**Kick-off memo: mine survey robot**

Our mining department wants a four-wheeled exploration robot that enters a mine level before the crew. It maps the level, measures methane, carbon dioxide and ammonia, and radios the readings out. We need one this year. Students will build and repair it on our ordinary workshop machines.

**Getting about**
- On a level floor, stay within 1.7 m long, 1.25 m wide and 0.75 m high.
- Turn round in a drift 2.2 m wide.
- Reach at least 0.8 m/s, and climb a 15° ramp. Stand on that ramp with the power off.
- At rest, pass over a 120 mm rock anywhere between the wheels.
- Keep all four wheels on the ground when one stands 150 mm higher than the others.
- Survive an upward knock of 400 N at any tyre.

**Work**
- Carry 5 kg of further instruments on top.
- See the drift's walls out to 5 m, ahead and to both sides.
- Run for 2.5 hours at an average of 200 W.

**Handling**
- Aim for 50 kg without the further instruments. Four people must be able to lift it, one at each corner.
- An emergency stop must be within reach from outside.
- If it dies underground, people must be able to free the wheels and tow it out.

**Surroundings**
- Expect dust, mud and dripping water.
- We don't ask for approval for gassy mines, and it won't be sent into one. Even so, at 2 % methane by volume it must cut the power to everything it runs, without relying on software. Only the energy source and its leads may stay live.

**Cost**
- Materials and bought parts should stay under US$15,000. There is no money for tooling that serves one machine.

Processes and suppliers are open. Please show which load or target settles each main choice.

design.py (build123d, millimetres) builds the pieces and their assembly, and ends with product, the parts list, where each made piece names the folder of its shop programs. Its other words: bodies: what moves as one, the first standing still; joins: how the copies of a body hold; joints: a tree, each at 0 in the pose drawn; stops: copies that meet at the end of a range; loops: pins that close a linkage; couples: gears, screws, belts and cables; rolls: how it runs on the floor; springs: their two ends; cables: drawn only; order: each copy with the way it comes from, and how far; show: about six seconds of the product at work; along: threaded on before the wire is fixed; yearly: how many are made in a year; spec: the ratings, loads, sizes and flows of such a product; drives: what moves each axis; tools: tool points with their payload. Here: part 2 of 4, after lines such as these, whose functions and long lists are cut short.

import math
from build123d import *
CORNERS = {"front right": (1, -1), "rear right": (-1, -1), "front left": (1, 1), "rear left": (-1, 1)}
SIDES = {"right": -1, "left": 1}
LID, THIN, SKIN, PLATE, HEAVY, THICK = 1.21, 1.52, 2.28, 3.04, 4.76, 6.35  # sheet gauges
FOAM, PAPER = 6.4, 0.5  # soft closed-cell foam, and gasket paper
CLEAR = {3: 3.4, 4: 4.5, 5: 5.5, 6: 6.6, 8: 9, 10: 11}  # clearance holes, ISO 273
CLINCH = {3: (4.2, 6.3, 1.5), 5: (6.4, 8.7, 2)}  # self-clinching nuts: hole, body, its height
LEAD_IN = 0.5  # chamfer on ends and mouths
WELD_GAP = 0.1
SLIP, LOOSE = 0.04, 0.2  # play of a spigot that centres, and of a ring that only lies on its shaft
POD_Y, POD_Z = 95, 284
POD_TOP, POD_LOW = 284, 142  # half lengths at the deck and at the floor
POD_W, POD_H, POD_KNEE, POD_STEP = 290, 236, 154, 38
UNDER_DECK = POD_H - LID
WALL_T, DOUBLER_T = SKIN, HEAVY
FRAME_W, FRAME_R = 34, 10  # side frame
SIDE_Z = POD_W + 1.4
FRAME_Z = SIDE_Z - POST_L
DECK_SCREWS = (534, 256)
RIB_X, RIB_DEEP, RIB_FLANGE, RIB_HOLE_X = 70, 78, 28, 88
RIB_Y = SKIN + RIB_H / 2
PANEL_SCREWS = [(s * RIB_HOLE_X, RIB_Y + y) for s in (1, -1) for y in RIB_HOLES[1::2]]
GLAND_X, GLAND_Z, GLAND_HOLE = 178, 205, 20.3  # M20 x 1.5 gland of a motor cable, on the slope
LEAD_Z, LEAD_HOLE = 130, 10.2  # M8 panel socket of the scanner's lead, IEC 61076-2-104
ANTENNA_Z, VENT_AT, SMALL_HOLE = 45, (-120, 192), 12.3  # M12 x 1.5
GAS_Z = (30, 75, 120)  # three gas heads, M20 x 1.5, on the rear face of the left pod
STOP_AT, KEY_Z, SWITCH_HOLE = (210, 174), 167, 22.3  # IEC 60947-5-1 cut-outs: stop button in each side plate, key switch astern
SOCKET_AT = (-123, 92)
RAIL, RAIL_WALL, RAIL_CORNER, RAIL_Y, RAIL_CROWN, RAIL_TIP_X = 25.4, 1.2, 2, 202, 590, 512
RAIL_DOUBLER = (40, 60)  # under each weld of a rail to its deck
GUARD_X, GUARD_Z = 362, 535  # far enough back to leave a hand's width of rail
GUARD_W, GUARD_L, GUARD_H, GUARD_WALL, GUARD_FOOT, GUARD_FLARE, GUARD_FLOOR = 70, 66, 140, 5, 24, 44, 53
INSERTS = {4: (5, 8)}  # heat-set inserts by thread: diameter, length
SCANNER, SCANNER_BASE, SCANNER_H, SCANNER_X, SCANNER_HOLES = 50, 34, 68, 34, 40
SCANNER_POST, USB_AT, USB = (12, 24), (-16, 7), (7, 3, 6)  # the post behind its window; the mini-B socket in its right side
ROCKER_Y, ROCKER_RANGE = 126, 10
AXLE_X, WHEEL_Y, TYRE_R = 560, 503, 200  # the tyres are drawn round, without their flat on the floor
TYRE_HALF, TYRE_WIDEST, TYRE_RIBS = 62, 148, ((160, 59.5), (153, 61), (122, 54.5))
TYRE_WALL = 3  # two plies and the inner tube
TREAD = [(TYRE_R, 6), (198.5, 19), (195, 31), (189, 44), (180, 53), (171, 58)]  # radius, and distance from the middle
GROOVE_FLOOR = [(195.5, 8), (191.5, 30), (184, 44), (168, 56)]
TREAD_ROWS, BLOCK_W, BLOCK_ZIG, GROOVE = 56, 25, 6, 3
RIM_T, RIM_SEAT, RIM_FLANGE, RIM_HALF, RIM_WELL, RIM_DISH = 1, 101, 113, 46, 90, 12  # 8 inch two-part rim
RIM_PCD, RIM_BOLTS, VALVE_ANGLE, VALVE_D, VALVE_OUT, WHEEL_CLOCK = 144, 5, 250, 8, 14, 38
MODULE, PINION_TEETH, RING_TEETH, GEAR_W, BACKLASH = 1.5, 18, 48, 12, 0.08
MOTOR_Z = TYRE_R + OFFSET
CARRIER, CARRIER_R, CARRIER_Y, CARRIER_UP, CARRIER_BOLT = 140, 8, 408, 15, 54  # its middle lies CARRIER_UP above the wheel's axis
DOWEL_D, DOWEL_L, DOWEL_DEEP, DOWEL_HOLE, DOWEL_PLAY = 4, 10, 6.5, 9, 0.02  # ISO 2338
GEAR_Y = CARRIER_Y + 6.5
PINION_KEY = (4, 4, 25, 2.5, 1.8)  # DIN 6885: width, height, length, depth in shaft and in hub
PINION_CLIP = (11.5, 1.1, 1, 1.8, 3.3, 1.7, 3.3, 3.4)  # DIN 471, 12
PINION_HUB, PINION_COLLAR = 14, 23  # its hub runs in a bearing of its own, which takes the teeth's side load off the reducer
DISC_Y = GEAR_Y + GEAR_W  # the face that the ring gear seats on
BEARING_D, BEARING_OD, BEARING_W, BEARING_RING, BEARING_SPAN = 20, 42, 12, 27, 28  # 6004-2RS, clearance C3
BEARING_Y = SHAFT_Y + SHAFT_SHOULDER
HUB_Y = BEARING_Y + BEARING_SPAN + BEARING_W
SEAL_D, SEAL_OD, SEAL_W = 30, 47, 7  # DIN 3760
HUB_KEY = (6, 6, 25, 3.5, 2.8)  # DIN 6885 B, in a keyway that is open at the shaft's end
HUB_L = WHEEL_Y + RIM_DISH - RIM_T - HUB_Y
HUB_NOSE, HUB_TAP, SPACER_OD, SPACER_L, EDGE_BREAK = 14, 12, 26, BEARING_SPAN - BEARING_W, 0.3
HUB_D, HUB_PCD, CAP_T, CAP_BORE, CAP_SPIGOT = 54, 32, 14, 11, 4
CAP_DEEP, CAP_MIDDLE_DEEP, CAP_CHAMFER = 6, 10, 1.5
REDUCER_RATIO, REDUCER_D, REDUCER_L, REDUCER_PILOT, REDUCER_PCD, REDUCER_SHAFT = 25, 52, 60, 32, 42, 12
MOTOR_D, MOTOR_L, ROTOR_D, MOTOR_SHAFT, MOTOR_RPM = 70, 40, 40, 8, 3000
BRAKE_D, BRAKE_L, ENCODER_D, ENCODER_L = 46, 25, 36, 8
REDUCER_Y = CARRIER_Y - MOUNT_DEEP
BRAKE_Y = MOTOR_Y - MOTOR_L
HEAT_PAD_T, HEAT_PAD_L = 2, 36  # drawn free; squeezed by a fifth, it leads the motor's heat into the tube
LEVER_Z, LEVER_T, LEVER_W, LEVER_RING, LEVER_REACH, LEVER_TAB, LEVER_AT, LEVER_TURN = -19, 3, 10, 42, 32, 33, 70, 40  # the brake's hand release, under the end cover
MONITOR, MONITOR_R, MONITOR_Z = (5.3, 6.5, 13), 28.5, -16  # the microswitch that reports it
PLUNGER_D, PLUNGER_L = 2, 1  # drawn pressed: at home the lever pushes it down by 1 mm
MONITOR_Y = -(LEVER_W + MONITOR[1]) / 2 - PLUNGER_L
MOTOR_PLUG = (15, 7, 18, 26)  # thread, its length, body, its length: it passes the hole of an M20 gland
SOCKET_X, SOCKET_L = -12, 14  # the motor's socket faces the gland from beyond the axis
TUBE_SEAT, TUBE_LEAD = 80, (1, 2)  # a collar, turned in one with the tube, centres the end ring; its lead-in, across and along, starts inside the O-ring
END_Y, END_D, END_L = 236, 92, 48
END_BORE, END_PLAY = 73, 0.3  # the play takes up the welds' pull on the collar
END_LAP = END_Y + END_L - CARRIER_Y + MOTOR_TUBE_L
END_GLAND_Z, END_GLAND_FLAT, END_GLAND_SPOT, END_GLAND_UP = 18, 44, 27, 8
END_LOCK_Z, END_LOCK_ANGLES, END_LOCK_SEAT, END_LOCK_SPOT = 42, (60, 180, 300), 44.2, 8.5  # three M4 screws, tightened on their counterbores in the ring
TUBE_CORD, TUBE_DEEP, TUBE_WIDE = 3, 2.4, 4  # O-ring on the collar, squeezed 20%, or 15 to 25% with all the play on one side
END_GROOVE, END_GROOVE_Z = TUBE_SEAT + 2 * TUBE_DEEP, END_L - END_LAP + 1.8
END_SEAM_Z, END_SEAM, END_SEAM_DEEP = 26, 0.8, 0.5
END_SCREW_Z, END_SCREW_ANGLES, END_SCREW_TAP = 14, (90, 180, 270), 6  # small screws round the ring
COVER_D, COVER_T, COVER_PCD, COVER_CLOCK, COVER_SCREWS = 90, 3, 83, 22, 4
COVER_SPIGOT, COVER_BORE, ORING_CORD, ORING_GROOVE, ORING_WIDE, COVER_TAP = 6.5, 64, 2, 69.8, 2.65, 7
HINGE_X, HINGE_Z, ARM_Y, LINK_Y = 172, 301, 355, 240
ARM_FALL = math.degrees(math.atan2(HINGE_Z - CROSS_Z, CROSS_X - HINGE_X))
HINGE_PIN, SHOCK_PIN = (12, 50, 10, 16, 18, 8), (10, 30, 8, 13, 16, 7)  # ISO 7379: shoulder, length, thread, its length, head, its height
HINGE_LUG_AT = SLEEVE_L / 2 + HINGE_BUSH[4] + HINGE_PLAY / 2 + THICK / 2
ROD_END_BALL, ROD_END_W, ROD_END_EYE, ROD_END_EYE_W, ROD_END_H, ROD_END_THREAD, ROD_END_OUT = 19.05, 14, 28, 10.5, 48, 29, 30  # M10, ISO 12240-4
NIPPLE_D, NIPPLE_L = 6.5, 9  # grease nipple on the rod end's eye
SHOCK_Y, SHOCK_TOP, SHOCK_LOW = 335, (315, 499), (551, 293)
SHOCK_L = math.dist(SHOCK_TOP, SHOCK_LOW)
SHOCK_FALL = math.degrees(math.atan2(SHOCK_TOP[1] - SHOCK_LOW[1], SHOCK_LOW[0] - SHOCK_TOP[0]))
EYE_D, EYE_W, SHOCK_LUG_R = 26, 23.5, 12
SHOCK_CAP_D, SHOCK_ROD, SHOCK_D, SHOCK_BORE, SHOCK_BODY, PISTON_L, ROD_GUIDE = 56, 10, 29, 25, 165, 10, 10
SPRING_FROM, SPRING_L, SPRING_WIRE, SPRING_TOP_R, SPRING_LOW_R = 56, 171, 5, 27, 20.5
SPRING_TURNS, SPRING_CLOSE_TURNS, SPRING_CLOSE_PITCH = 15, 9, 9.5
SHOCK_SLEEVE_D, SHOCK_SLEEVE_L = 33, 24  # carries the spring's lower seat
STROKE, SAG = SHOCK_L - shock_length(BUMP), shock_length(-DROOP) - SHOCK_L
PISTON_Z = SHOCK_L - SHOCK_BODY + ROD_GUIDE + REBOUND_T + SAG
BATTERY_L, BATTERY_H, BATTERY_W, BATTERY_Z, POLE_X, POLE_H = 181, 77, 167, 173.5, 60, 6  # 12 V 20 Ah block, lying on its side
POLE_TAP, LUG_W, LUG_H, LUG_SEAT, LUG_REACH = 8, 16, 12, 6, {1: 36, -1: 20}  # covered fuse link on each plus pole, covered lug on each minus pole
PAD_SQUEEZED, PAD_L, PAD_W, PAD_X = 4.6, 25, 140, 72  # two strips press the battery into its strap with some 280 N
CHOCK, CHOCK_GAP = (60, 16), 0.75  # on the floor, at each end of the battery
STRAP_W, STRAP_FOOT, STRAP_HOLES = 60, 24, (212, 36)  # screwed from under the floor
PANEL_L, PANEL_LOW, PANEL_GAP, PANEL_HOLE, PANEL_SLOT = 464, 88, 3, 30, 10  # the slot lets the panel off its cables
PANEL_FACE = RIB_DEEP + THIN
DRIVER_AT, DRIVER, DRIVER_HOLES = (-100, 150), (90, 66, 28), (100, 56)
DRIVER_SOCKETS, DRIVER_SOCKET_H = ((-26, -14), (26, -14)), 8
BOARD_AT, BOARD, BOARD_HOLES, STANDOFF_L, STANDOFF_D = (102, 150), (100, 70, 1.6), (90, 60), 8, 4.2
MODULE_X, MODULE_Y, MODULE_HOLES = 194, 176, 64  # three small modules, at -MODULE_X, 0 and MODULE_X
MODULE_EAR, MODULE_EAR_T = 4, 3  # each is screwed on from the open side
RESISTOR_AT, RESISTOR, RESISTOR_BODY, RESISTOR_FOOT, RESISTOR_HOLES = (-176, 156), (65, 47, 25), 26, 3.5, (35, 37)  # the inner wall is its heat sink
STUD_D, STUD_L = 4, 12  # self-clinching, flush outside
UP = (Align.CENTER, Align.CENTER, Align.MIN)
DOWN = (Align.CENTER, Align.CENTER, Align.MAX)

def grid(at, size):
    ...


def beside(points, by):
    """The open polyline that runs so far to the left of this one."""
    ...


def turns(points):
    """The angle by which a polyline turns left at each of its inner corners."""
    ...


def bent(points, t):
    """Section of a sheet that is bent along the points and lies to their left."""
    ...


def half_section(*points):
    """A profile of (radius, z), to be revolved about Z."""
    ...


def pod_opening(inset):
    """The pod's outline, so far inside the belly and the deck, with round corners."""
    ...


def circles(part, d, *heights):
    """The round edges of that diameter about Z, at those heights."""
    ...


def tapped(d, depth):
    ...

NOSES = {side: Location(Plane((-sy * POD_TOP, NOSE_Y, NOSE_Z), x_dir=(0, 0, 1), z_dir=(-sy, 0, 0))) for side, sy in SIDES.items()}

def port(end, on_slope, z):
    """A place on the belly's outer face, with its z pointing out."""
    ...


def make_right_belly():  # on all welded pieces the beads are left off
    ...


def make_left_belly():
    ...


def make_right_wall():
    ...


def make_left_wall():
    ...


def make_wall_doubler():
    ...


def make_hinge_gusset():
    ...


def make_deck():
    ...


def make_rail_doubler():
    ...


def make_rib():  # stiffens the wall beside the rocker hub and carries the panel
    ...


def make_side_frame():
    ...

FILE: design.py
def make_hub():
    with BuildPart() as part:
        Cylinder(SEAL_D / 2, HUB_NOSE, align=UP)
        chamfer(circles(part, SEAL_D, 0), (SEAL_D - BEARING_RING) / 2)
        with Locations((0, 0, HUB_NOSE)):
            Cylinder(HUB_D / 2, HUB_L - HUB_NOSE, align=UP)
        Hole(BEARING_D / 2)
        chamfer(circles(part, HUB_D, HUB_NOSE, HUB_L) + circles(part, BEARING_D, 0, HUB_L), LEAD_IN)
        Box(BEARING_D / 2 + HUB_KEY[4], HUB_KEY[0], HUB_L, align=(Align.MIN, Align.CENTER, Align.MIN), mode=Mode.SUBTRACT)
        with Locations((0, 0, HUB_L)), PolarLocations(HUB_PCD / 2, 4, 45):
            add(tapped(6, HUB_TAP), mode=Mode.SUBTRACT)
    return part.part


def make_hub_cap():
    spigot = BEARING_D - SLIP  # centres the rim on the hub
    with BuildPart() as part:
        Cylinder(HUB_D / 2, CAP_T, align=UP)
        Cylinder(spigot / 2, CAP_SPIGOT, align=DOWN)
        chamfer(circles(part, HUB_D, CAP_T), CAP_CHAMFER)
        chamfer(circles(part, spigot, -CAP_SPIGOT), LEAD_IN)
        with Locations((0, 0, CAP_T)):
            CounterBoreHole(CLEAR[6] / 2, CAP_BORE / 2, CAP_MIDDLE_DEEP)
            with PolarLocations(HUB_PCD / 2, 4, 45):
                CounterBoreHole(CLEAR[6] / 2, CAP_BORE / 2, CAP_DEEP)
    return part.part


def radial(angle, z, radius=0):
    """A place on a round piece, with its z pointing away from the axis."""
    return Rot(0, 0, angle) * Pos(radius, 0, z) * Rot(0, 90, 0)


def make_end_ring():
    with BuildPart() as part:
        Cylinder(END_D / 2, END_L, align=UP)
        Hole(END_BORE / 2)
        with Locations((0, 0, END_L)):
            Cylinder((TUBE_SEAT + END_PLAY) / 2, END_LAP, align=DOWN, mode=Mode.SUBTRACT)
        chamfer(circles(part, END_D, 0, END_L) + circles(part, TUBE_SEAT + END_PLAY, END_L) + circles(part, END_BORE, 0), LEAD_IN)
        with Locations((0, 0, END_GROOVE_Z)):
            Cylinder(END_GROOVE / 2, TUBE_WIDE, align=UP, mode=Mode.SUBTRACT)
        with BuildSketch(Plane.XY.offset(END_SEAM_Z)):
            Circle(END_D)
            Circle(END_D / 2 - END_SEAM_DEEP, mode=Mode.SUBTRACT)
        extrude(amount=END_SEAM, mode=Mode.SUBTRACT)
        with Locations(radial(0, END_GLAND_Z)):  # M20 x 1.5, for the gland
            Cylinder(20 / 2, END_D, align=UP, mode=Mode.SUBTRACT)
        with Locations(radial(0, END_GLAND_Z, END_GLAND_FLAT)):
            Cylinder(END_GLAND_SPOT / 2, END_D, align=UP, mode=Mode.SUBTRACT)
        with Locations(*[radial(a, END_LOCK_Z, END_LOCK_SEAT) for a in END_LOCK_ANGLES]):
            Cylinder(END_LOCK_SPOT / 2, END_D, align=UP, mode=Mode.SUBTRACT)
            Cylinder(4 / 2, END_LOCK_SEAT, align=DOWN, mode=Mode.SUBTRACT)
        with Locations(*[radial(a, END_SCREW_Z, END_D / 2) for a in END_SCREW_ANGLES]):
            add(tapped(3, END_SCREW_TAP), mode=Mode.SUBTRACT)
        with PolarLocations(COVER_PCD / 2, COVER_SCREWS, COVER_CLOCK):
            add(tapped(3, COVER_TAP), rotation=(180, 0, 0), mode=Mode.SUBTRACT)
    return part.part


ORING_Z = 2  # from the cover's seat to its groove


def make_end_cover():
    spigot = END_BORE - LOOSE
    with BuildPart() as part:
        Cylinder(COVER_D / 2, COVER_T, align=DOWN)
        Cylinder(spigot / 2, COVER_SPIGOT, align=UP)
        Cylinder(COVER_BORE / 2, COVER_SPIGOT, align=UP, mode=Mode.SUBTRACT)
        chamfer(circles(part, COVER_D, -COVER_T) + circles(part, spigot, COVER_SPIGOT), LEAD_IN)
        with BuildSketch(Plane.XY.offset(ORING_Z)):
            Circle(COVER_D / 2)
            Circle(ORING_GROOVE / 2, mode=Mode.SUBTRACT)
        extrude(amount=ORING_WIDE, mode=Mode.SUBTRACT)
        with PolarLocations(COVER_PCD / 2, COVER_SCREWS):
            Hole(CLEAR[3] / 2)
    return part.part


# ---------------------------------------------------------------- inside the pods

MODULE_SCREWS = grid(DRIVER_AT, DRIVER_HOLES) + [(k * MODULE_X + s * MODULE_HOLES / 2, MODULE_Y) for k in (-1, 0, 1) for s in (1, -1)]


def make_equipment_panel():
    with BuildPart() as part:
        with BuildSketch() as outline:
            add(pod_opening(FRAME_W + PANEL_GAP))  # it goes in through the side opening
            with Locations((0, PANEL_LOW)):  # over the battery, and past the switches
                Rectangle(PANEL_L, POD_H, align=(Align.CENTER, Align.MIN), mode=Mode.INTERSECT)
            fillet(outline.vertices(), FRAME_R)
            with Locations((0, ROCKER_Y)):
                Rectangle(PANEL_SLOT, ROCKER_Y, align=(Align.CENTER, Align.MAX), mode=Mode.SUBTRACT)
            for places, d in ((PANEL_SCREWS, CLEAR[5]), (MODULE_SCREWS, CLINCH[3][0]),
                              (grid(BOARD_AT, BOARD_HOLES), STANDOFF_D), ([(0, ROCKER_Y)], PANEL_HOLE)):
                with Locations(*places):
                    Circle(d / 2, mode=Mode.SUBTRACT)
        extrude(amount=THIN)
    return part.part


STRAP_X, STRAP_H = BATTERY_L / 2 + 1, PAD_SQUEEZED + BATTERY_H
STRAP_LINE = [(-STRAP_X - STRAP_FOOT, 0), (-STRAP_X, 0), (-STRAP_X, STRAP_H), (STRAP_X, STRAP_H), (STRAP_X, 0), (STRAP_X + STRAP_FOOT, 0)]


def make_battery_strap():
    with BuildPart() as part:
        extrude(bent(STRAP_LINE, THIN), STRAP_W / 2, both=True)
        with BuildSketch(Plane.XZ):
            with GridLocations(*STRAP_HOLES, 2, 2):
                Circle(CLINCH[5][0] / 2)
        extrude(amount=-THIN, mode=Mode.SUBTRACT)
    return part.part


def make_battery_pad():
    with BuildPart() as part:
        with BuildSketch():
            RectangleRounded(PAD_L, PAD_W, 5)
        extrude(amount=FOAM)
    return part.part


def make_battery_chock():
    with BuildPart() as part:
        with BuildSketch() as outline:
            Rectangle(*CHOCK, align=(Align.CENTER, Align.MIN))
            fillet(outline.vertices().group_by(Axis.Y)[-1], 5)
        extrude(amount=PLATE)
    return part.part


def make_control_board():
    with BuildPart() as part:
        with BuildSketch():
            Rectangle(*BOARD[:2])
            with GridLocations(*BOARD_HOLES, 2, 2):
                Circle(3.2 / 2, mode=Mode.SUBTRACT)
        extrude(amount=BOARD[2])
    return part.part


# ---------------------------------------------------------------- bought: wheels

def both_sides(points):
    return [(r, -z) for r, z in points[::-1]] + points


def casing_section():
    with BuildSketch(Plane.XZ, mode=Mode.PRIVATE) as section:
        with BuildLine():
            Polyline(*both_sides(GROOVE_FLOOR))
            for s in (1, -1):
                ThreePointArc((GROOVE_FLOOR[-1][0], s * GROOVE_FLOOR[-1][1]), (TYRE_WIDEST, s * TYRE_HALF), (RIM_FLANGE + 1, s * (RIM_HALF + 4)))
                Polyline((RIM_FLANGE + 1, s * (RIM_HALF + 4)), (RIM_FLANGE - 1, s * RIM_HALF), (RIM_SEAT + 2, s * RIM_HALF), (RIM_SEAT, s * (RIM_HALF - 2)), (RIM_SEAT, 0))
        make_face()
        with Locations(*both_sides(list(TYRE_RIBS))):  # two kerb ribs and the fitting line on each side wall
            Rectangle(2.5, 2.5)
    return section.sketch


def tread_block(middle, zig):
    """A chevron block on +X; it widens outward so that the grooves stay parallel."""
    wide = (BLOCK_W - GROOVE) / 2
    wing, ends = zig / 2 - zig * 2 * wide / BLOCK_W, []
    for radius in (TREAD[-1][0] - 2, TYRE_R + 2):
        half = math.pi * radius / TREAD_ROWS - GROOVE / 2
        outline = [(wing - half, -wide), (wing + half, -wide), (zig / 2 + half, 0), (wing + half, wide), (wing - half, wide), (zig / 2 - half, 0)]
        ends.append([(radius, u, middle + v) for u, v in outline])
    flanks = [[ends[0][k - 1], ends[0][k], ends[1][k], ends[1][k - 1]] for k in range(6)]
    return Solid(Shell([Face(Wire.make_polygon(corners)) for corners in ends + flanks]))


def inside_tyre(wall):
    return half_section(*both_sides(beside([*GROOVE_FLOOR, (TYRE_WIDEST, TYRE_HALF), (RIM_SEAT + 1, RIM_HALF - 4), (RIM_SEAT + 1, 1)], wall)))


def make_tyre():
    with BuildPart() as blocks:
        for row, lanes in enumerate(((-2, -1, 0, 1, 2), (-2.5, -1.5, -0.5, 0.5, 1.5, 2.5))):
            add([tread_block(lane * BLOCK_W, BLOCK_ZIG * (2 * row - 1)) for lane in lanes], rotation=(0, 0, row * 360 / TREAD_ROWS))
        revolve(half_section(*both_sides(TREAD)), Axis.Z, mode=Mode.INTERSECT)
        revolve(inside_tyre(TYRE_WALL / 2), Axis.Z, mode=Mode.SUBTRACT)
    with BuildPart() as part:
        revolve(casing_section(), Axis.Z)
        revolve(inside_tyre(TYRE_WALL), Axis.Z, mode=Mode.SUBTRACT)  # the air in its tube
        with PolarLocations(0, TREAD_ROWS // 2):
            add(blocks.part)
    return part.part


VALVE_AT = Rot(0, 0, VALVE_ANGLE) * Pos(RIM_WELL + 0.5, 0, 15) * Rot(0, -85, 0)


def rim_half(dish):
    """Pressed disc, well, bead seat and flange. Both halves dish the same way in the middle."""
    line = [(BEARING_D / 2, dish), (HUB_D / 2 + 3, dish), (RIM_PCD / 2 - 14, 0), (RIM_WELL - 1, 0), (RIM_WELL + 1, 23), (RIM_SEAT, 28),
            (RIM_SEAT, RIM_HALF), (RIM_FLANGE - 1, RIM_HALF), (RIM_FLANGE, RIM_HALF + 7)]
    back = beside(line, RIM_T)
    with BuildPart() as part:
        with BuildSketch(Plane.XZ) as section:
            Polygon(*line, *back[::-1], align=None)
            for turn, outer, inner in list(zip(turns(line), line[1:], back[1:]))[2:]:
                fillet(section.vertices().sort_by_distance(outer)[0], 4 if turn > 0 else 2)
                fillet(section.vertices().sort_by_distance(inner)[0], 4 - RIM_T if turn > 0 else 2 + RIM_T)
        revolve(axis=Axis.Z)
        with PolarLocations(RIM_PCD / 2, RIM_BOLTS):
            Hole(CLEAR[6] / 2)
        with PolarLocations(HUB_PCD / 2, 4, 45):
            Hole(CLEAR[6] / 2)
        if dish > 0:
            with Locations(VALVE_AT):
                Cylinder(VALVE_D / 2, 8, mode=Mode.SUBTRACT)
    return part.part


def make_valve():
    with BuildPart() as part:
        with Locations((0, 0, VALVE_OUT)):
            Cylinder(VALVE_D / 2, VALVE_OUT + RIM_SEAT - RIM_WELL - 0.5, align=DOWN)
            Cylinder(VALVE_D / 2 + 0.8, 10, align=UP)  # dust cap
        chamfer(part.edges().group_by(Axis.Z)[-1], 1)
    return part.part


# ---------------------------------------------------------------- bought: shocks; Z runs from each eye toward the other

def shock_eye():
    with BuildPart(mode=Mode.PRIVATE) as eye:
        Cylinder(EYE_D / 2, EYE_W - 4, rotation=(90, 0, 0))
        Cylinder(EYE_D / 2 - 5, EYE_W, rotation=(90, 0, 0))
        Cylinder((SHOCK_PIN[0] + 0.05) / 2, EYE_W, rotation=(90, 0, 0), mode=Mode.SUBTRACT)
    return eye.part


def make_shock_rod():
    piston, neck = PISTON_Z, EYE_D / 2 - 3
    with BuildPart() as part:
        add(shock_eye())
        revolve(half_section((0, neck), (7, neck), (7, SPRING_FROM - 27), (SHOCK_CAP_D / 2 - 6, SPRING_FROM - 24), (SHOCK_CAP_D / 2, SPRING_FROM - 19),
                             (SHOCK_CAP_D / 2, SPRING_FROM), (SHOCK_ROD / 2, SPRING_FROM), (SHOCK_ROD / 2, piston), (SHOCK_BORE / 2 - 0.05, piston),
                             (SHOCK_BORE / 2 - 0.05, piston + PISTON_L), (0, piston + PISTON_L)), Axis.Z)
    return part.part


def make_shock_body():
    seat, neck = SHOCK_L - SPRING_FROM - SPRING_L, EYE_D / 2 - 3
    with BuildPart() as part:
        add(shock_eye())
        revolve(half_section((0, neck), (8, neck), (8, 19), (SHOCK_D / 2, 26), (SHOCK_D / 2, seat - SHOCK_SLEEVE_L), (SHOCK_SLEEVE_D / 2, seat - SHOCK_SLEEVE_L),
                             (SHOCK_SLEEVE_D / 2, seat - 7), (SPRING_LOW_R + 2, seat - 3), (SPRING_LOW_R + 2, seat),
                             (SHOCK_D / 2, seat), (SHOCK_D / 2, SHOCK_BODY), (SHOCK_ROD / 2 + 0.03, SHOCK_BODY), (SHOCK_ROD / 2 + 0.03, SHOCK_BODY - ROD_GUIDE),
                             (SHOCK_BORE / 2, SHOCK_BODY - ROD_GUIDE), (SHOCK_BORE / 2, 32), (0, 32)), Axis.Z)
    return part.part


def make_shock_buffer():
    length = SHOCK_L - SHOCK_BODY - STROKE - SPRING_FROM
    with BuildPart() as part:
        revolve(half_section((SHOCK_ROD / 2, 0), (SPRING_TOP_R - 4, 0), (SPRING_TOP_R - 5, length - 6), (SHOCK_D / 2, length), (SHOCK_ROD / 2, length)), Axis.Z)
    return part.part


def make_shock_spring():
    """Wide and close wound at the top, narrow and open below; half a turn lies flat on each seat."""
    def coil(turn):
        close, rise = min(max(turn - 0.5, 0), SPRING_CLOSE_TURNS), SPRING_CLOSE_TURNS * SPRING_CLOSE_PITCH
        share = min(max(turn - 0.5 - SPRING_CLOSE_TURNS, 0) / (SPRING_TURNS - 1 - SPRING_CLOSE_TURNS), 1)
        z = SPRING_WIRE / 2 + close * SPRING_CLOSE_PITCH + share * (SPRING_L - SPRING_WIRE - rise) + 2 * min(close, 0.5) * (1 - share)
        return (*polar(SPRING_TOP_R + (SPRING_LOW_R - SPRING_TOP_R) * min(max(turn - SPRING_CLOSE_TURNS + 2, 0) / 6, 1), 360 * turn), z)

    with BuildPart() as part:
        with BuildLine():
            path = Spline(*[coil(k / 12) for k in range(12 * SPRING_TURNS + 1)])
        with BuildSketch(Plane(path @ 0, z_dir=path % 0)):
            Circle(SPRING_WIRE / 2)
        sweep(path=path, binormal=None, is_frenet=True)
    return part.part


# ---------------------------------------------------------------- bought: gear motor; z = 0 is its mounting face

def make_reducer_housing():
    with BuildPart() as part:
        Cylinder(REDUCER_D / 2, REDUCER_L, align=DOWN)
        Cylinder((REDUCER_PILOT - 0.02) / 2, 2.5, align=UP)
        Hole(15.06 / 2)
        with Locations((0, 0, -14)):  # ring gear of both stages
            Cylinder(REDUCER_PCD / 2, REDUCER_L, align=DOWN, mode=Mode.SUBTRACT)
        with PolarLocations(REDUCER_PCD / 2, 4, 45):
            Cylinder(4 / 2, 10, align=DOWN, mode=Mode.SUBTRACT)
    return part.part


def make_reducer_output():
    seat, end = GEAR_Y - PINION_HUB - REDUCER_Y, DISC_Y - REDUCER_Y
    shaft, groove = REDUCER_SHAFT / 2 - 0.01, PINION_CLIP[0] / 2
    with BuildPart() as part:
        revolve(half_section((0, 16 - REDUCER_L), (MOTOR_SHAFT / 2 + 0.2, 16 - REDUCER_L), (MOTOR_SHAFT / 2 + 0.2, 0.2 - REDUCER_L), (REDUCER_PCD / 2 - 1, 0.2 - REDUCER_L),
                             (REDUCER_PCD / 2 - 1, -14.1), (7.5, -14.1), (7.5, seat), (shaft, seat), (shaft, end), (groove, end), (groove, end + PINION_CLIP[1]),
                             (shaft, end + PINION_CLIP[1]), (shaft, end + 2.5), (0, end + 2.5)), Axis.Z)
        with BuildSketch(Plane.YZ.offset(REDUCER_SHAFT / 2 - PINION_KEY[3])):
            with Locations((0, (seat + end) / 2)):
                SlotOverall(PINION_KEY[2], PINION_KEY[0], rotation=90)
        extrude(amount=PINION_KEY[3], mode=Mode.SUBTRACT)
    return part.part


def make_motor_stator():
    with BuildPart() as part:
        Cylinder(MOTOR_D / 2, MOTOR_L, align=DOWN)
        chamfer(part.edges().filter_by(GeomType.CIRCLE), 1)
        Hole((MOTOR_SHAFT + 0.06) / 2)
        with Locations((0, 0, -MOTOR_L / 2)):
            Cylinder(ROTOR_D / 2 + 0.4, MOTOR_L - 19.8, mode=Mode.SUBTRACT)
    return part.part


def make_motor_rotor():
    with BuildPart() as part:
        with Locations((0, 0, -MOTOR_L / 2)):
            Cylinder(ROTOR_D / 2, MOTOR_L - 20)
        with Locations((0, 0, 14)):  # its nose is the first stage's sun
            Cylinder(MOTOR_SHAFT / 2, MOTOR_L + 13.5, align=DOWN)
        Cylinder(6 / 2, MOTOR_L + BRAKE_L + ENCODER_L - 4, align=DOWN)
    return part.part


def make_motor_brake():
    with BuildPart() as part:
        Cylinder(BRAKE_D / 2, BRAKE_L, align=DOWN)
        chamfer(circles(part, BRAKE_D, -BRAKE_L), 1)
        Hole(6.2 / 2)
        with BuildSketch(Plane.XY.offset(LEVER_Z)):
            Circle(BRAKE_D)
            Circle((LEVER_RING - LOOSE) / 2, mode=Mode.SUBTRACT)
        extrude(amount=(LEVER_T + LOOSE) / 2, both=True, mode=Mode.SUBTRACT)
    return part.part


def make_brake_lever():
    """A cam ring that lifts the brake's plate and latches at both ends of its turn; its tab reaches up to the end cover."""
    with BuildPart() as part:
        with BuildSketch():
            Circle(LEVER_RING / 2 + 4)
            Rectangle(LEVER_REACH, LEVER_W, align=(Align.MIN, Align.CENTER))
            Circle(LEVER_RING / 2, mode=Mode.SUBTRACT)
        extrude(amount=LEVER_T / 2, both=True)
        with Locations((LEVER_REACH - LEVER_T / 2, 0)):
            Box(LEVER_T, LEVER_W, LEVER_TAB, align=DOWN)
    return part.part


def make_brake_release_switch():
    """Fitted by the brake's maker, on a foot. It is closed only while the lever is home, and opens within 2 degrees of its turn."""
    with BuildPart() as part:
        with Locations((MONITOR_R, MONITOR_Y, MONITOR_Z)):
            Box(*MONITOR)
            Box(MONITOR_R, MONITOR[1], MONITOR[2] / 2, align=(Align.MAX, Align.CENTER, Align.MIN))
        Cylinder(BRAKE_D / 2, BRAKE_L, align=DOWN, mode=Mode.SUBTRACT)
        with Locations((MONITOR_R, -LEVER_W / 2, LEVER_Z)):
            Cylinder(PLUNGER_D / 2, PLUNGER_L, rotation=(90, 0, 0), align=UP)
    return part.part


MOTOR_SOCKET = Pos(SOCKET_X, 0, END_Y + END_GLAND_Z - BRAKE_Y + BRAKE_L) * Rot(0, 90, 0)


def make_motor_encoder():
    """With the keyed socket of the whole unit: phases, Hall sensors, thermistor, brake, release switch and encoder."""
    thread, deep, body, _ = MOTOR_PLUG
    with BuildPart() as part:
        Cylinder(ENCODER_D / 2, ENCODER_L, align=DOWN)
        with Locations((SOCKET_X, 0)):
            Box(SOCKET_L, body - 6, -MOTOR_SOCKET.position.Z, align=(Align.MAX, Align.CENTER, Align.MAX))
        with Locations(MOTOR_SOCKET):
            Cylinder(body / 2, SOCKET_L, align=DOWN)
            Cylinder(thread / 2, deep + 1, align=DOWN, mode=Mode.SUBTRACT)
        Cylinder(6.2 / 2, ENCODER_L - 3, align=DOWN, mode=Mode.SUBTRACT)
    return part.part


def make_heat_pad():
    with BuildPart() as part:
        Cylinder(MOTOR_D / 2 + HEAT_PAD_T, HEAT_PAD_L)
        Hole((MOTOR_D + SLIP) / 2)
        Box(MOTOR_D, 2, HEAT_PAD_L, align=(Align.MIN, Align.CENTER, Align.CENTER), mode=Mode.SUBTRACT)  # the strip's ends
    return part.part


# ---------------------------------------------------------------- bought: bearings, seals, rod ends

BALL = 0.3  # a ball's diameter, as a share of the difference between a bearing's outside and its bore


def inner_ring(bore, outside, width, ring, corner):
    with BuildPart() as part:
        Cylinder(ring / 2, width, align=UP)
        Hole(bore / 2)
        chamfer(circles(part, bore, 0, width), corner)
        with Locations((0, 0, width / 2)):  # raceway
            Torus((bore + outside) / 4, BALL * (outside - bore) / 2 + 0.1, mode=Mode.SUBTRACT)
    return part.part


def outer_ring(bore, outside, width, ring, corner):  # with its seals, and with the row of balls as a ring
    with BuildPart() as part:
        Cylinder(outside / 2, width, align=UP)
        chamfer(part.edges().filter_by(GeomType.CIRCLE), corner)
        Hole(ring / 2 + 0.05)
        with Locations((0, 0, width / 2)):
            Torus((bore + outside) / 4, BALL * (outside - bore) / 2)
    return part.part


def flanged_bush(bore, seat, length, flange, t):
    with BuildPart() as part:
        Cylinder(flange / 2, t, align=UP)
        Cylinder(seat / 2, length - t, align=DOWN)
        chamfer(circles(part, seat, t - length), 0.5)
        Hole(bore / 2 + 0.02)
    return part.part


def make_lip_seal():
    outer, shaft = SEAL_OD / 2, SEAL_D / 2
    with BuildPart() as part:
        revolve(half_section((outer, 0), (outer, SEAL_W), (shaft + 1, SEAL_W), (shaft + 1, 4), (shaft, 2.2), (shaft, 1.8), (shaft + 1.5, 0.5), (shaft + 3, 0.5),
                             (shaft + 3, SEAL_W - 1.5), (outer - 1.5, SEAL_W - 1.5), (outer - 1.5, 0)), Axis.Z)
    return part.part


def o_ring(bore, cord):
    with BuildPart() as part:
        Torus((bore + cord) / 2, cord / 2)
    return part.part


def shaft_circlip(groove, _, t, back, lug, hole, gap, wide):  # DIN 471
    inner, between = groove / 2, gap / 2 + wide / 2
    with BuildPart() as part:
        with BuildSketch() as flat:
            with Locations((0, 0.2 * back)):
                Circle(inner + 0.8 * back)
            with Locations((-between, -0.6 * inner), (between, -0.6 * inner)):
                Rectangle(wide, inner + lug, align=(Align.CENTER, Align.MAX))
            Circle(inner + lug, mode=Mode.INTERSECT)
            Circle(inner, mode=Mode.SUBTRACT)
            Rectangle(gap, inner + 2 * lug, align=(Align.CENTER, Align.MAX), mode=Mode.SUBTRACT)
            fillet(flat.vertices(), 0.15 * back)
            with Locations(*[(s * between, -math.sqrt((inner + lug - hole) ** 2 - between**2)) for s in (1, -1)]):
                Circle(hole / 2, mode=Mode.SUBTRACT)
        extrude(amount=t)
    return part.part


def bore_circlip(groove, _, t, back, lug, hole, gap):  # DIN 472
    outer = groove / 2
    reach, between = outer - lug + hole, gap / 2 + hole
    turn = math.asin(between / reach)
    with BuildPart() as part:
        with BuildSketch() as flat:
            Circle(outer + back)
            with Locations((0, -0.2 * back)):
                Circle(outer - 0.8 * back, mode=Mode.SUBTRACT)
            with Locations(Rot(0, 0, math.degrees(turn))), Locations((-gap / 4, -outer)):
                Rectangle(2 * hole + gap / 2, 2 * lug)
            mirror(about=Plane.YZ)
            Circle(outer, mode=Mode.INTERSECT)
            Rectangle(gap, 2 * outer, align=(Align.CENTER, Align.MAX), mode=Mode.SUBTRACT)
            fillet(flat.vertices(), 0.2 * back)
            with Locations(*[(s * between, -reach * math.cos(turn)) for s in (1, -1)]):
                Circle(hole / 2, mode=Mode.SUBTRACT)
        extrude(amount=t)
    return part.part


def parallel_key(width, high, length, *_):  # DIN 6885 A
    with BuildPart() as part:
        with BuildSketch():
            SlotOverall(length, width)
        extrude(amount=high)
        chamfer(part.faces().sort_by(Axis.Z)[0].edges() + part.faces().sort_by(Axis.Z)[-1].edges(), 0.05 * width)
    return part.part


def square_key(width, high, length, *_):  # DIN 6885 B
    with BuildPart() as part:
        Box(length, width, high, align=UP)
        chamfer(part.edges().filter_by(Axis.X), 0.05 * width)
    return part.part


def make_rod_end_body():
    eye = ROD_END_EYE / 2
    with BuildPart() as part:
        Cylinder(eye, ROD_END_EYE_W, rotation=(90, 0, 0))
        fillet(part.edges().filter_by(GeomType.CIRCLE), 1.5)
        revolve(half_section((0, 2 - eye), (5.8, 2 - eye), (5.6, -eye - 1.5), (5, ROD_END_THREAD - ROD_END_H), (5, 1.5 - ROD_END_H), (4, -ROD_END_H), (0, -ROD_END_H)), Axis.Z)
        add(hexagon(NIPPLE_D, 4, eye - 1))
        Cylinder(0.3 * NIPPLE_D, eye + NIPPLE_L, align=UP)
        with Locations((0, 0, eye + NIPPLE_L)):
            Cone(NIPPLE_D / 2, 0.35 * NIPPLE_D, NIPPLE_L / 3, align=DOWN)
        Sphere(ROD_END_BALL / 2 + 0.03, mode=Mode.SUBTRACT)
    return part.part


def make_rod_end_ball():
    with BuildPart() as part:
        Sphere(ROD_END_BALL / 2)
        Box(ROD_END_EYE, ROD_END_W, ROD_END_EYE, mode=Mode.INTERSECT)
        Cylinder(10 / 2, ROD_END_W, rotation=(90, 0, 0), mode=Mode.SUBTRACT)
    return part.part


# ---------------------------------------------------------------- bought: fasteners

FLATS = {4: 7, 5: 8, 6: 10, 8: 13, 10: 16}


def hexagon(flats, high, z=0):
    with BuildPart(mode=Mode.PRIVATE) as part:
        with BuildSketch(Plane.XY.offset(z)):
            RegularPolygon(flats / 2, 6, major_radius=False)
        extrude(amount=high)
    return part.part


def screw(head, d, length):
    """head: "socket" (ISO 4762), "button" (ISO 7380), "sunk" (ISO 10642), "hexagon" (ISO 4017) or "set" (ISO 4026)."""
    top, key = 0, {3: 2, 4: 2.5, 5: 3, 6: 4, 8: 5}.get(d)
    with BuildPart() as part:
        Cylinder(d / 2, length, align=DOWN)
        chamfer(circles(part, d, -length), 0.1 * d)
        if head == "socket":
            top, key = d, {6: 5, 10: 8}[d]
            Cylinder({6: 10, 10: 16}[d] / 2, top, align=UP)
            chamfer(part.edges().group_by(Axis.Z)[-1], 0.08 * d)
        elif head == "button":
            top, rim = 0.55 * d, {3: 5.7, 4: 7.6, 5: 9.5, 8: 14}[d] / 2
            with BuildSketch(Plane.XZ):
                with BuildLine():
                    Polyline((0.4 * d, top), (0, top), (0, 0), (rim, 0), (rim, 0.08 * d))
                    RadiusArc((rim, 0.08 * d), (0.4 * d, top), -1.1 * d)
                make_face()
            revolve(axis=Axis.Z)
        elif head == "sunk":
            revolve(half_section((0, 0), (1.12 * d, 0), (d / 2, -0.62 * d), (0, -0.62 * d)), Axis.Z)
        elif head == "hexagon":
            add(hexagon(FLATS[d], 0.66 * d))
        if head != "hexagon":
            add(hexagon(d / 2 if head == "set" else key, 0.4 * d, top - 0.4 * d), mode=Mode.SUBTRACT)
    return part.part


def shoulder_screw(d, length, thread, tail, head, high):
    with BuildPart() as part:
        Cylinder((d - 0.02) / 2, length, align=UP)
        Cylinder(thread / 2, tail, align=DOWN)
        with Locations((0, 0, length)):
            Cylinder(head / 2, high, align=UP)
        chamfer(circles(part, head, length + high) + circles(part, thread, -tail), 0.8)
        add(hexagon(d / 2, 0.6 * high, length + 0.4 * high), mode=Mode.SUBTRACT)
    return part.part


def nut(d, high, nylon=0, flats=None):
    with BuildPart() as part:
        add(hexagon(flats or FLATS[d], high))
        if nylon:
            Cylinder(0.46 * FLATS[d], high + nylon, align=UP)
        Hole(d / 2)
    return part.part


LOCK_NUT = {4: (4, 3.2, 1.8), 6: (6, 5.2, 1.8), 8: (8, 6.8, 2.4), 10: (10, 8.4, 3)}  # ISO 7040
WASHER = {8: (16, 8.4, 1.6), 10: (20, 10.5, 2)}  # ISO 7089


def clinch_nut(d):
    hole, body, high = CLINCH[d]
    with BuildPart() as part:
        Cylinder(body / 2, high, align=UP)
        Cylinder(hole / 2, 0.9, align=DOWN)
        Hole(d / 2)
    return part.part


def make_stud():
    with BuildPart() as part:
        Cylinder(STUD_D / 2, STUD_L, align=UP)
        chamfer(circles(part, STUD_D, STUD_L), 0.5)
    return part.part

def insert(thread):
    with BuildPart() as part:
        Cylinder(INSERTS[thread][0] / 2, INSERTS[thread][1], align=DOWN)
        Hole(thread / 2)
    return part.part


def make_dowel():
    with BuildPart() as part:
        Cylinder(DOWEL_D / 2, DOWEL_L, align=UP)
        chamfer(part.edges().filter_by(GeomType.CIRCLE), 0.4)
    return part.part


# ---------------------------------------------------------------- bought: electrics

GLANDS = {20: (13, 25, 27, 8)}  # by thread: cable, flats, height, length of the thread


def gland(thread):  # body, sealing ring, insert and dome nut as one solid
    cable, flats, high, tail = GLANDS[thread]
    with BuildPart() as part:
        Cylinder(thread / 2, tail, align=DOWN)
        Cylinder(flats / 2, high, align=UP)
        fillet(circles(part, flats, high), 0.18 * flats)
        add(hexagon(flats + 0.2, 0.18 * high, 0.08 * high))
        add(hexagon(flats + 0.2, 0.35 * high, 0.32 * high))
        Hole(cable / 2 + 0.1)
    return part.part


def round_plug(thread, deep, body, length):
    """A keyed cable plug that screws into its socket; ring, body and insert as one solid"""
    with BuildPart() as part:
        Cylinder(thread / 2, deep, align=DOWN)
        Cylinder(body / 2, length, align=UP)
        chamfer(circles(part, body, length), 0.1 * body)
        chamfer(circles(part, thread, -deep), LEAD_IN)
        with BuildSketch(Plane.XY.offset(length / 3)):  # seam behind the ring
            Circle(body)
            Circle(body / 2 - 0.6, mode=Mode.SUBTRACT)
        extrude(amount=1, mode=Mode.SUBTRACT)
    return part.part


LEAD_D, LEAD_PLUG, LEAD_SOCKET = 4, (8, 6.5, 11, 28), (10, 8, 13, 7)  # the socket's thread, its length, flange, tail
USB_PLUG, USB_OUTLET = (20, 8, 18), 14  # the angled plug's moulding, and how far from the scanner its lead leaves


def make_lead_socket():
    """Fitted from inside; z = 0 is the seat of its flange."""
    thread, high, flange, tail = LEAD_SOCKET
    with BuildPart() as part:
        Cylinder(thread / 2, high, align=UP)
        Cylinder(flange / 2, 2, align=DOWN)
        Cylinder(thread / 2, tail, align=DOWN)
        with Locations((0, 0, high)):
            Cylinder(LEAD_PLUG[0] / 2, high - 1, align=DOWN, mode=Mode.SUBTRACT)
    return part.part


def make_usb_plug():
    with BuildPart() as part:
        with BuildSketch(), Locations((USB[0] - USB_PLUG[0] / 2, 0)):
            RectangleRounded(*USB_PLUG[:2], 2)
        extrude(amount=USB_PLUG[2])
        Box(*USB, align=DOWN)
    return part.part


def make_grommet():
    with BuildPart() as part:
        revolve(half_section((12, -2.2), (18.5, -2.2), (18.5, 0), (PANEL_HOLE / 2, 0), (PANEL_HOLE / 2, THIN), (18.5, THIN), (18.5, THIN + 2.2), (12, THIN + 2.2)), Axis.Z)
        Box(0.5, PANEL_HOLE, 10, align=(Align.CENTER, Align.MAX, Align.CENTER), mode=Mode.SUBTRACT)  # slit
    return part.part


USB_SOCKET = Pos(USB_AT[0], -SCANNER / 2, USB_AT[1]) * Rot(90, 0, 0)


def make_scanner():
    with BuildPart() as part:
        with BuildSketch():
            RectangleRounded(SCANNER, SCANNER, 3)
        extrude(amount=SCANNER_BASE)
        chamfer(part.edges().group_by(Axis.Z)[-1], 1.5)
        with GridLocations(SCANNER_HOLES, 0, 2, 1):
            Cylinder(3 / 2, 9, align=UP, mode=Mode.SUBTRACT)
        with Locations(USB_SOCKET):
            Box(*USB, align=DOWN, mode=Mode.SUBTRACT)
    return part.part


def make_scanner_window():
    with BuildPart() as part:
        Cone(22, 18.5, SCANNER_H - SCANNER_BASE, align=UP)
        fillet(part.edges().group_by(Axis.Z)[-1], 2)
        with BuildSketch(), Locations(((SCANNER_POST[0] - SCANNER) / 2 + 1.5, 0)):
            RectangleRounded(*SCANNER_POST, 3)
        extrude(amount=SCANNER_H - SCANNER_BASE, taper=3)
    return part.part


def make_battery():
    with BuildPart() as part:
        Box(BATTERY_L, BATTERY_H, BATTERY_W)
        fillet(part.edges().filter_by(Axis.Z), 4)
        with Locations((0, 0, BATTERY_W / 2)), GridLocations(2 * POLE_X, 0, 2, 1):  # M5 poles: minus at +X
            Cylinder(7, POLE_H, align=UP)
        with Locations((0, 0, BATTERY_W / 2 + POLE_H)), GridLocations(2 * POLE_X, 0, 2, 1):
            Cylinder(5 / 2, POLE_TAP, align=DOWN, mode=Mode.SUBTRACT)
    return part.part


def pole_lug(sign):
    """A lug or a fuse link in its insulating cover; the lead leaves along Y."""
    with BuildPart() as part:
        with BuildSketch(), Locations((0, -LUG_W / 2)):
            RectangleRounded(LUG_W, LUG_REACH[sign] + LUG_W / 2, 3, align=(Align.CENTER, Align.MIN))
        extrude(amount=LUG_H)
        with Locations((0, 0, LUG_H)):
            CounterBoreHole(CLEAR[5] / 2, 11 / 2, LUG_H - LUG_SEAT)
    return part.part


def module(size, holes):
    """A cased unit: a base plate with an ear at each end, a cover, and its sockets on top."""
    length, width, high = size
    with BuildPart() as part:
        with BuildSketch():
            RectangleRounded(2 * (holes[0][0] + MODULE_EAR), width, 3)
            with Locations(*holes):
                Circle(CLEAR[3] / 2, mode=Mode.SUBTRACT)
        extrude(amount=MODULE_EAR_T)
        with BuildSketch():
            RectangleRounded(length, width - 2, 2)
        extrude(amount=high - 4)
        Box(length - 6, width - 8, high, align=UP)
    return part.part


def make_motor_driver():
    with BuildPart() as part:
        add(module(DRIVER, grid((0, 0), DRIVER_HOLES)))
        with Locations(*[(*at, DRIVER[2]) for at in DRIVER_SOCKETS]):
            Cylinder(MOTOR_PLUG[2] / 2, DRIVER_SOCKET_H, align=UP)
            Cylinder(MOTOR_PLUG[0] / 2, DRIVER_SOCKET_H, align=UP, mode=Mode.SUBTRACT)
    return part.part


def make_brake_resistor():
    length, width, high = RESISTOR
    with BuildPart() as part:
        Box(length, width, RESISTOR_FOOT, align=UP)
        Box(length, RESISTOR_BODY, high, align=UP)
        with Locations(*[(0, s * RESISTOR_BODY / 2, z) for s in (1, -1) for z in (10, 15, 20)]):  # fins
            Box(length, 6, 2.5, mode=Mode.SUBTRACT)
        with GridLocations(*RESISTOR_HOLES, 2, 2):
            Hole(CLEAR[STUD_D] / 2)
    return part.part


MODULE_EARS = [(s * MODULE_HOLES / 2, 0) for s in (1, -1)]
COMPUTER_H = 16


def make_computer():
    with BuildPart() as part:
        add(make_control_board())
        Box(BOARD[0] - 24, 12, COMPUTER_H, align=UP)  # sockets
        with Locations((0, 20), (0, -20)), GridLocations(5, 0, 14, 1):  # heat sink
            Box(1.5, 22, COMPUTER_H - 2, align=UP)
    return part.part


GAS_HEAD, GAS_HEAD_L, GAS_CAP_L, GAS_SINTER, GAS_TAIL = 28, 32, 18, 18, 10


def make_gas_head():
    """Flameproof diffusion head: the gas passes a sinter disc in the screw cap, under which the cell plugs in. Its lead is potted. One solid"""
    with BuildPart() as part:
        Cylinder(GAS_HEAD / 2, GAS_HEAD_L, align=UP)
        chamfer(circles(part, GAS_HEAD, GAS_HEAD_L), 1.5)
        add(hexagon(GAS_HEAD + 0.2, 7))
        Cylinder(20 / 2, GAS_TAIL, align=DOWN)
        with Locations((0, 0, GAS_HEAD_L)):
            Cylinder(GAS_SINTER / 2, 2, align=DOWN, mode=Mode.SUBTRACT)
        with BuildSketch(Plane.XY.offset(GAS_HEAD_L - GAS_CAP_L)):
            Circle(GAS_HEAD)
            Circle(GAS_HEAD / 2 - 0.6, mode=Mode.SUBTRACT)
        extrude(amount=-1, mode=Mode.SUBTRACT)
    return part.part


STOP_D, STOP_COLLAR, STOP_COLLAR_H, STOP_HEAD, STOP_HEAD_H, STOP_RISE, STOP_TRAVEL = 22, 29.5, 11, 40, 19, 39, 5  # 22 mm stop button, as sold
STOP_BARREL, STOP_NUT, STOP_NUT_H, STOP_DEEP, STOP_BLOCK_W, STOP_BLOCK_L, STOP_SCREW = 13, 29, 6, 47, 10, 38, 5.5
KEY_BEZEL, KEY_RIM, KEY_FACE, KEY_TALL, KEY_DRAWN, KEY_TURN, KEY_BARREL, KEY_DEEP = 30, 9, 19, 42, 45, 90, 16, 45  # 22 mm key switch, as sold
SWITCH_PANEL = 2  # the panel that both nuts are drawn for


def make_stop_body():
    with BuildPart() as part:
        Cylinder(STOP_COLLAR / 2, STOP_COLLAR_H, align=UP)
        fillet(part.edges().group_by(Axis.Z)[-1], 1.2)
        Cylinder(STOP_D / 2, STOP_BARREL, align=DOWN)
        with Locations((0, 0, STOP_COLLAR_H)):  # the head's stem slides here
            Cylinder(0.41 * STOP_D + 0.15, 2 * STOP_TRAVEL + 2, mode=Mode.SUBTRACT)
    return part.part


def make_stop_head():
    with BuildPart() as part:
        with Locations((0, 0, STOP_RISE)):
            Cylinder(STOP_HEAD / 2, STOP_HEAD_H, align=DOWN)
        fillet(part.edges().group_by(Axis.Z)[-1], 0.5 * STOP_HEAD_H)
        fillet(part.edges().group_by(Axis.Z)[0], 1.5)
        with Locations((0, 0, STOP_COLLAR_H - 0.8)):
            Cylinder(0.41 * STOP_D, STOP_RISE - STOP_COLLAR_H - 2, align=UP)
        with BuildSketch(Plane.XY.offset(STOP_RISE)):  # arrows that show the way to turn
            for a in (0, 120, 240):
                SlotArc(CenterArc((0, 0), 0.19 * STOP_HEAD, a, 60), 0.035 * STOP_HEAD)
                with Locations(Location((*polar(0.19 * STOP_HEAD, a), 0), (0, 0, a + 30))):
                    RegularPolygon(0.07 * STOP_HEAD, 3)
        extrude(amount=-0.7, mode=Mode.SUBTRACT)
    return part.part


def make_stop_nut():
    with BuildPart() as part:
        with Locations((0, 0, -SWITCH_PANEL - STOP_NUT_H / 2)):
            Cylinder(STOP_NUT / 2, STOP_NUT_H)
            with PolarLocations(STOP_NUT / 2, 12):
                Cylinder(0.05 * STOP_NUT, STOP_NUT_H, mode=Mode.SUBTRACT)
            Cylinder(STOP_D / 2, STOP_NUT_H, mode=Mode.SUBTRACT)
    return part.part


def make_stop_contacts():
    with BuildPart() as part:
        with Locations((0, 0, -STOP_BARREL)):  # coupling on the body's end
            Box(STOP_COLLAR, STOP_COLLAR, 6, align=DOWN)
        fillet(part.edges().filter_by(Axis.Z), 2)
        with Locations((0, 0, -STOP_DEEP)):
            Box(STOP_BLOCK_W - 0.3, STOP_BLOCK_L, STOP_DEEP - STOP_BARREL - 6, align=UP)
        with Locations((0, 0, 8 - STOP_DEEP)), GridLocations(0, STOP_BLOCK_L, 1, 2):  # wire entries
            Box(4.5, 12, 4.5, mode=Mode.SUBTRACT)
        with Locations((0, 0, -STOP_DEEP)), GridLocations(0, STOP_BLOCK_L - 10, 1, 2):  # terminal screws, sunk
            Cylinder(STOP_SCREW / 2 + 0.5, 6, mode=Mode.SUBTRACT)
            with Locations((0, 0, 2.2)):
                Cylinder(STOP_SCREW / 2, 2.4)
            with Locations((0, 0, 1)):
                Box(STOP_SCREW, 1, 1.6, mode=Mode.SUBTRACT)
    return part.part


def make_key_body():
    with BuildPart() as part:
        Cylinder(KEY_BEZEL / 2, KEY_RIM, align=UP)
        chamfer(part.edges().group_by(Axis.Z)[-1], 1.5)
        Cylinder(22 / 2, KEY_BARREL, align=DOWN)
        with Locations((0, 11.5)):  # lug that sits in the hole's notch
            Box(3, 2.4, 0.8 * SWITCH_PANEL, align=DOWN)
        with Locations((0, 0, KEY_RIM)):
            Cylinder(KEY_FACE / 2 + 0.15, KEY_RIM - 2, align=DOWN, mode=Mode.SUBTRACT)
        with Locations((0, 0, -KEY_BARREL)):
            Cylinder(8, KEY_BARREL - 2, align=UP, mode=Mode.SUBTRACT)
    return part.part


def make_key_nut():
    with BuildPart() as part:
        with Locations((0, 0, -SWITCH_PANEL - 2.5)):
            Cylinder(14.3, 5)
            Cylinder(22 / 2, 5, mode=Mode.SUBTRACT)
            with PolarLocations(14.6, 12):  # grips for the ring spanner
                Cylinder(1.2, 5, mode=Mode.SUBTRACT)
    return part.part


def make_key_lock():
    with BuildPart() as part:
        with Locations((0, 0, 2)):
            Cylinder(KEY_FACE / 2, KEY_RIM - 0.5, align=UP)
        chamfer(part.edges().group_by(Axis.Z)[-1], 0.6)
        with Locations((0, 0, KEY_RIM)):  # the key's blade and bow
            Box(2, 8, KEY_TALL - KEY_RIM - 12, align=UP)
        with BuildSketch(Plane.YZ):
            with Locations((0, KEY_TALL - 10)):
                RectangleRounded(24, 20, 7)
            with Locations((0, KEY_TALL - 5)):
                Circle(2.5, mode=Mode.SUBTRACT)
        extrude(amount=1, both=True)
    return part.part


def make_key_contacts():
    with BuildPart() as part:
        with Locations((0, 0, -KEY_BARREL)):  # carrier, clamped on the barrel
            Box(30, 34, 8)
            Cylinder(22.1 / 2, 4, align=UP, mode=Mode.SUBTRACT)
        with Locations((0, 0, -KEY_DEEP)):
            Box(9.8, 40, KEY_DEEP - KEY_BARREL - 4, align=UP)
        with Locations((0, 0, -KEY_DEEP)), GridLocations(0, 30, 1, 2):  # terminal screws, sunk
            Cylinder(3.3, 8, mode=Mode.SUBTRACT)
            with Locations((0, 0, 3)):
                Cylinder(2.9, 2)
            with Locations((0, 0, 2)):
                Box(5, 0.8, 1.2, mode=Mode.SUBTRACT)
        with Locations((0, 0, 8 - KEY_DEEP)), GridLocations(0, 40, 1, 2):  # wire entries
            Box(5, 8, 4, mode=Mode.SUBTRACT)
    return part.part


def make_vent():
    with BuildPart() as part:
        Cylinder(16 / 2, 7, align=UP)
        fillet(part.edges().group_by(Axis.Z)[-1], 2)
        add(hexagon(17, 3))
        Cylinder(12 / 2, 10, align=DOWN)
    return part.part


def make_antenna():
    with BuildPart() as part:
        Cylinder(46 / 2, 15, align=UP)
        fillet(part.edges().group_by(Axis.Z)[-1], 8)
        Cylinder(12 / 2, 10, align=DOWN)
    return part.part


def make_charging_socket():
    with BuildPart() as part:
        Cylinder(24 / 2, 24, align=UP)  # flange and screw cap
        chamfer(part.edges().group_by(Axis.Z)[-1], 2)
        Cylinder(20 / 2, 12, align=DOWN)
    return part.part


# ---------------------------------------------------------------- places

def across(x, y, z, turn=0):
    """One place at each corner, with its Z pointing out and its Y up."""
    return [Location(Plane((sx * x, sy * y, z), x_dir=(-sy, 0, 0), z_dir=(0, sy, 0))) * Rot(0, 0, turn) for sx, sy in CORNERS.values()]


def on_axle(y, turn=0):
    return across(AXLE_X, y, TYRE_R, turn)


def on_wheel(y):
    return on_axle(y, WHEEL_CLOCK)


def on_motor(y, turn=0):
    return across(AXLE_X, y, MOTOR_Z, turn)


def toward_pod(y):
    """On each motor's axis, with X toward the pod and a little up."""
    return [at * Rot(0, 0, END_GLAND_UP if sx == sy else 180 - END_GLAND_UP) for at, (sx, sy) in zip(on_motor(y), CORNERS.values())]


def lengthwise(x, y, z, t, spread=(0,)):
    """Plates of thickness t at each corner, with X away from the middle and Y up."""
    return [Location(Plane((sx * x, sy * (y + dy), z), x_dir=(sx, 0, 0), z_dir=(0, -sx, 0))) * Pos(0, 0, -t / 2) for sx, sy in CORNERS.values() for dy in spread]


def sloping(x, y, z, fall):
    """At each corner, with X away from the middle and falling by so many degrees."""
    return [Pos(sx * x, sy * y, z) * Rot(0, 0, 90 - 90 * sx) * Rot(0, fall, 0) for sx, sy in CORNERS.values()]


def then(places, *moves):
    return [at * move for at in places for move in moves]


def pairs(*lists):
    """Corner by corner, one place of each list."""
    return [at for row in zip(*lists) for at in row]


def bolt_circle(d, count, start=0, z=0):
    return [Pos(*polar(d / 2, start + 360 * k / count), z) for k in range(count)]


def spots(points, z):
    return [Pos(x, y, z) for x, y in points]


def put(piece, places):
    return [at * piece for at in places]


FLIP, ALONG = Rot(180, 0, 0), Rot(0, 90, 0)
PODS = [Location(Plane((0, sy * POD_Y, POD_Z), x_dir=(-sy, 0, 0), z_dir=(0, sy, 0))) for sy in SIDES.values()]
RIGHT, LEFT = PODS[:1], PODS[1:]
HUBS = then(PODS, Pos(0, ROCKER_Y) * Rot(0, 180, 0))
ROCKER = Pos(0, 0, POD_Z + ROCKER_Y) * Rot(90, 0, 0)
RIBS = [Pos(s * RIB_X, RIB_Y, WALL_T) * Location(Plane((0, 0, 0), x_dir=(-s, 0, 0), z_dir=(0, s, 0))) for s in (1, -1)]
GLAND_PORTS = [PODS[sy > 0] * port(-sx * sy, True, GLAND_Z) for sx, sy in CORNERS.values()]
DRIVE_PORTS = then(toward_pod(END_Y), radial(0, END_GLAND_Z, END_GLAND_FLAT))
LEAD_PORT, ANTENNA_PORT = PODS[0] * port(1, False, LEAD_Z), PODS[0] * port(-1, False, ANTENNA_Z)
STOP_PORTS, KEY_PORT = then(PODS, Pos(*STOP_AT, SIDE_Z + LID) * Rot(0, 0, 90)), PODS[1] * port(1, False, KEY_Z) * Rot(0, 0, 180)
MONITORS = then(toward_pod(BRAKE_Y), Rot(0, 0, LEVER_AT))
NOSE_PORTS = [pod * nose for pod, nose in zip(PODS, NOSES.values())]
GAS_PORTS = [PODS[1] * port(1, False, z) for z in GAS_Z]
LEAD_SEAT, LEAD_MOUTH = LEAD_PORT * Pos(0, 0, -SKIN), LEAD_PORT * Pos(0, 0, LEAD_SOCKET[1] - SKIN)
MOTOR_SOCKETS = then(toward_pod(BRAKE_Y - BRAKE_L), MOTOR_SOCKET)
DRIVER_PORTS = [PODS[sy > 0] * Pos(*DRIVER_AT, PANEL_FACE) * Pos(*DRIVER_SOCKETS[sx != sy], DRIVER[2] + DRIVER_SOCKET_H) for sx, sy in CORNERS.values()]
SOCKET_PORT, VENT_PORT = PODS[1] * Pos(*SOCKET_AT) * FLIP, PODS[0] * Pos(*VENT_AT) * FLIP
BEHIND, BEHIND_WALL = Pos(0, 0, -SKIN) * FLIP, Pos(0, 0, -WALL_T) * FLIP
GUSSETS = [Pos(0, 0, ARM_Y - POD_Y + s * HINGE_LUG_AT) * Rot(0, turn, 0) * Pos(0, 0, -HEAVY / 2) for turn in (0, 180) for s in (1, -1)]
DECKS = then(PODS, Pos(0, UNDER_DECK, POD_W / 2) * Rot(-90, 0, 0))
GUARD = Pos(GUARD_X, -RAIL_Y, GUARD_Z)
SCANNER_SEAT = GUARD * Pos(SCANNER_X, 0, GUARD_FLOOR)
SLEEVES = pairs(across(HINGE_X, ARM_Y, HINGE_Z), then(across(HINGE_X, LINK_Y, HINGE_Z), FLIP))  # Z toward the pin's head
SHOCK_PINS = then(pairs(across(SHOCK_TOP[0], SHOCK_Y, SHOCK_TOP[1]), across(SHOCK_LOW[0], SHOCK_Y, SHOCK_LOW[1])), FLIP)
LINKS = then(sloping(HINGE_X, LINK_Y, HINGE_Z, ARM_FALL), ALONG)
SHOCKS = then(sloping(SHOCK_TOP[0], SHOCK_Y, SHOCK_TOP[1], SHOCK_FALL), ALONG)
CARRIER_CORNERS = [[at * Pos(a * sx * sy * CARRIER_BOLT, CARRIER_UP + b * CARRIER_BOLT) for a, b in ((-1, 1), (-1, -1), (1, -1), (1, 1))]
                   for at, (sx, sy) in zip(on_axle(CARRIER_Y), CORNERS.values())]  # the last of each four lies over the cross tube
PINION_CLOCK = 90 - (90 - WHEEL_CLOCK) * RING_TEETH / PINION_TEETH
BEARINGS = pairs(on_axle(BEARING_Y), on_axle(BEARING_Y + BEARING_SPAN))
CAP_Y = HUB_Y + HUB_L + 2 * RIM_T
BATTERY_Y = SKIN + PAD_SQUEEZED + BATTERY_H / 2
POLES = {sign: Pos(-sign * POLE_X, BATTERY_Y, BATTERY_Z + BATTERY_W / 2 + POLE_H) for sign in (1, -1)}
CHOCKS = [Pos(0, SKIN, BATTERY_Z) * Rot(0, turn, 0) * Pos(0, 0, BATTERY_W / 2 + CHOCK_GAP) for turn in (0, 180)]
FLOORS = then(PODS, Pos(0, SKIN, BATTERY_Z) * Rot(-90, 0, 0))
STRAP_FEET = then(FLOORS, *spots(grid((0, 0), STRAP_HOLES), 0))
RESISTOR_STUDS = then(PODS, *spots(grid(RESISTOR_AT, RESISTOR_HOLES), 0))


def on_panel(pod, k):
    return then(pod, Pos(k * MODULE_X, MODULE_Y, PANEL_FACE))


if __name__ == "__main__":
    assembly = Compound(children=[
        *put(make_right_belly(), RIGHT),  # Right belly
        *put(make_left_belly(), LEFT),  # Left belly
        *put(make_right_wall(), RIGHT),  # Right wall
        *put(make_left_wall(), LEFT),  # Left wall
        *put(make_rail_doubler(), then(DECKS, *spots([(s * (POD_TOP - SKIN - WELD_GAP - RAIL_DOUBLER[0] / 2), POD_Y + POD_W / 2 - RAIL_Y) for s in (1, -1)], 0))),  # Rail doubler
        *put(make_deck(), DECKS),  # Deck
        *put(clinch_nut(5), then(then(DECKS, *spots(grid((0, 0), DECK_SCREWS), 0)), FLIP)),  # Deck nut
        *put(screw("button", 5, 8), then(DECKS, *spots(grid((0, 0), DECK_SCREWS), LID))),  # Deck screw
        *put(clinch_nut(5), then(NOSE_PORTS, BEHIND)),  # Nose nut
        *put(screw("button", 5, 8), NOSE_PORTS),  # Nose screw
        *put(make_rib(), then(PODS, *RIBS)),  # Rib
        *put(make_wall_doubler(), then(PODS, Pos(0, ROCKER_Y, WALL_T))),  # Wall doubler
        *put(make_hinge_gusset(), then(PODS, *GUSSETS)),  # Hinge gusset
        *put(make_side_frame(), then(PODS, Pos(0, 0, FRAME_Z))),  # Side frame
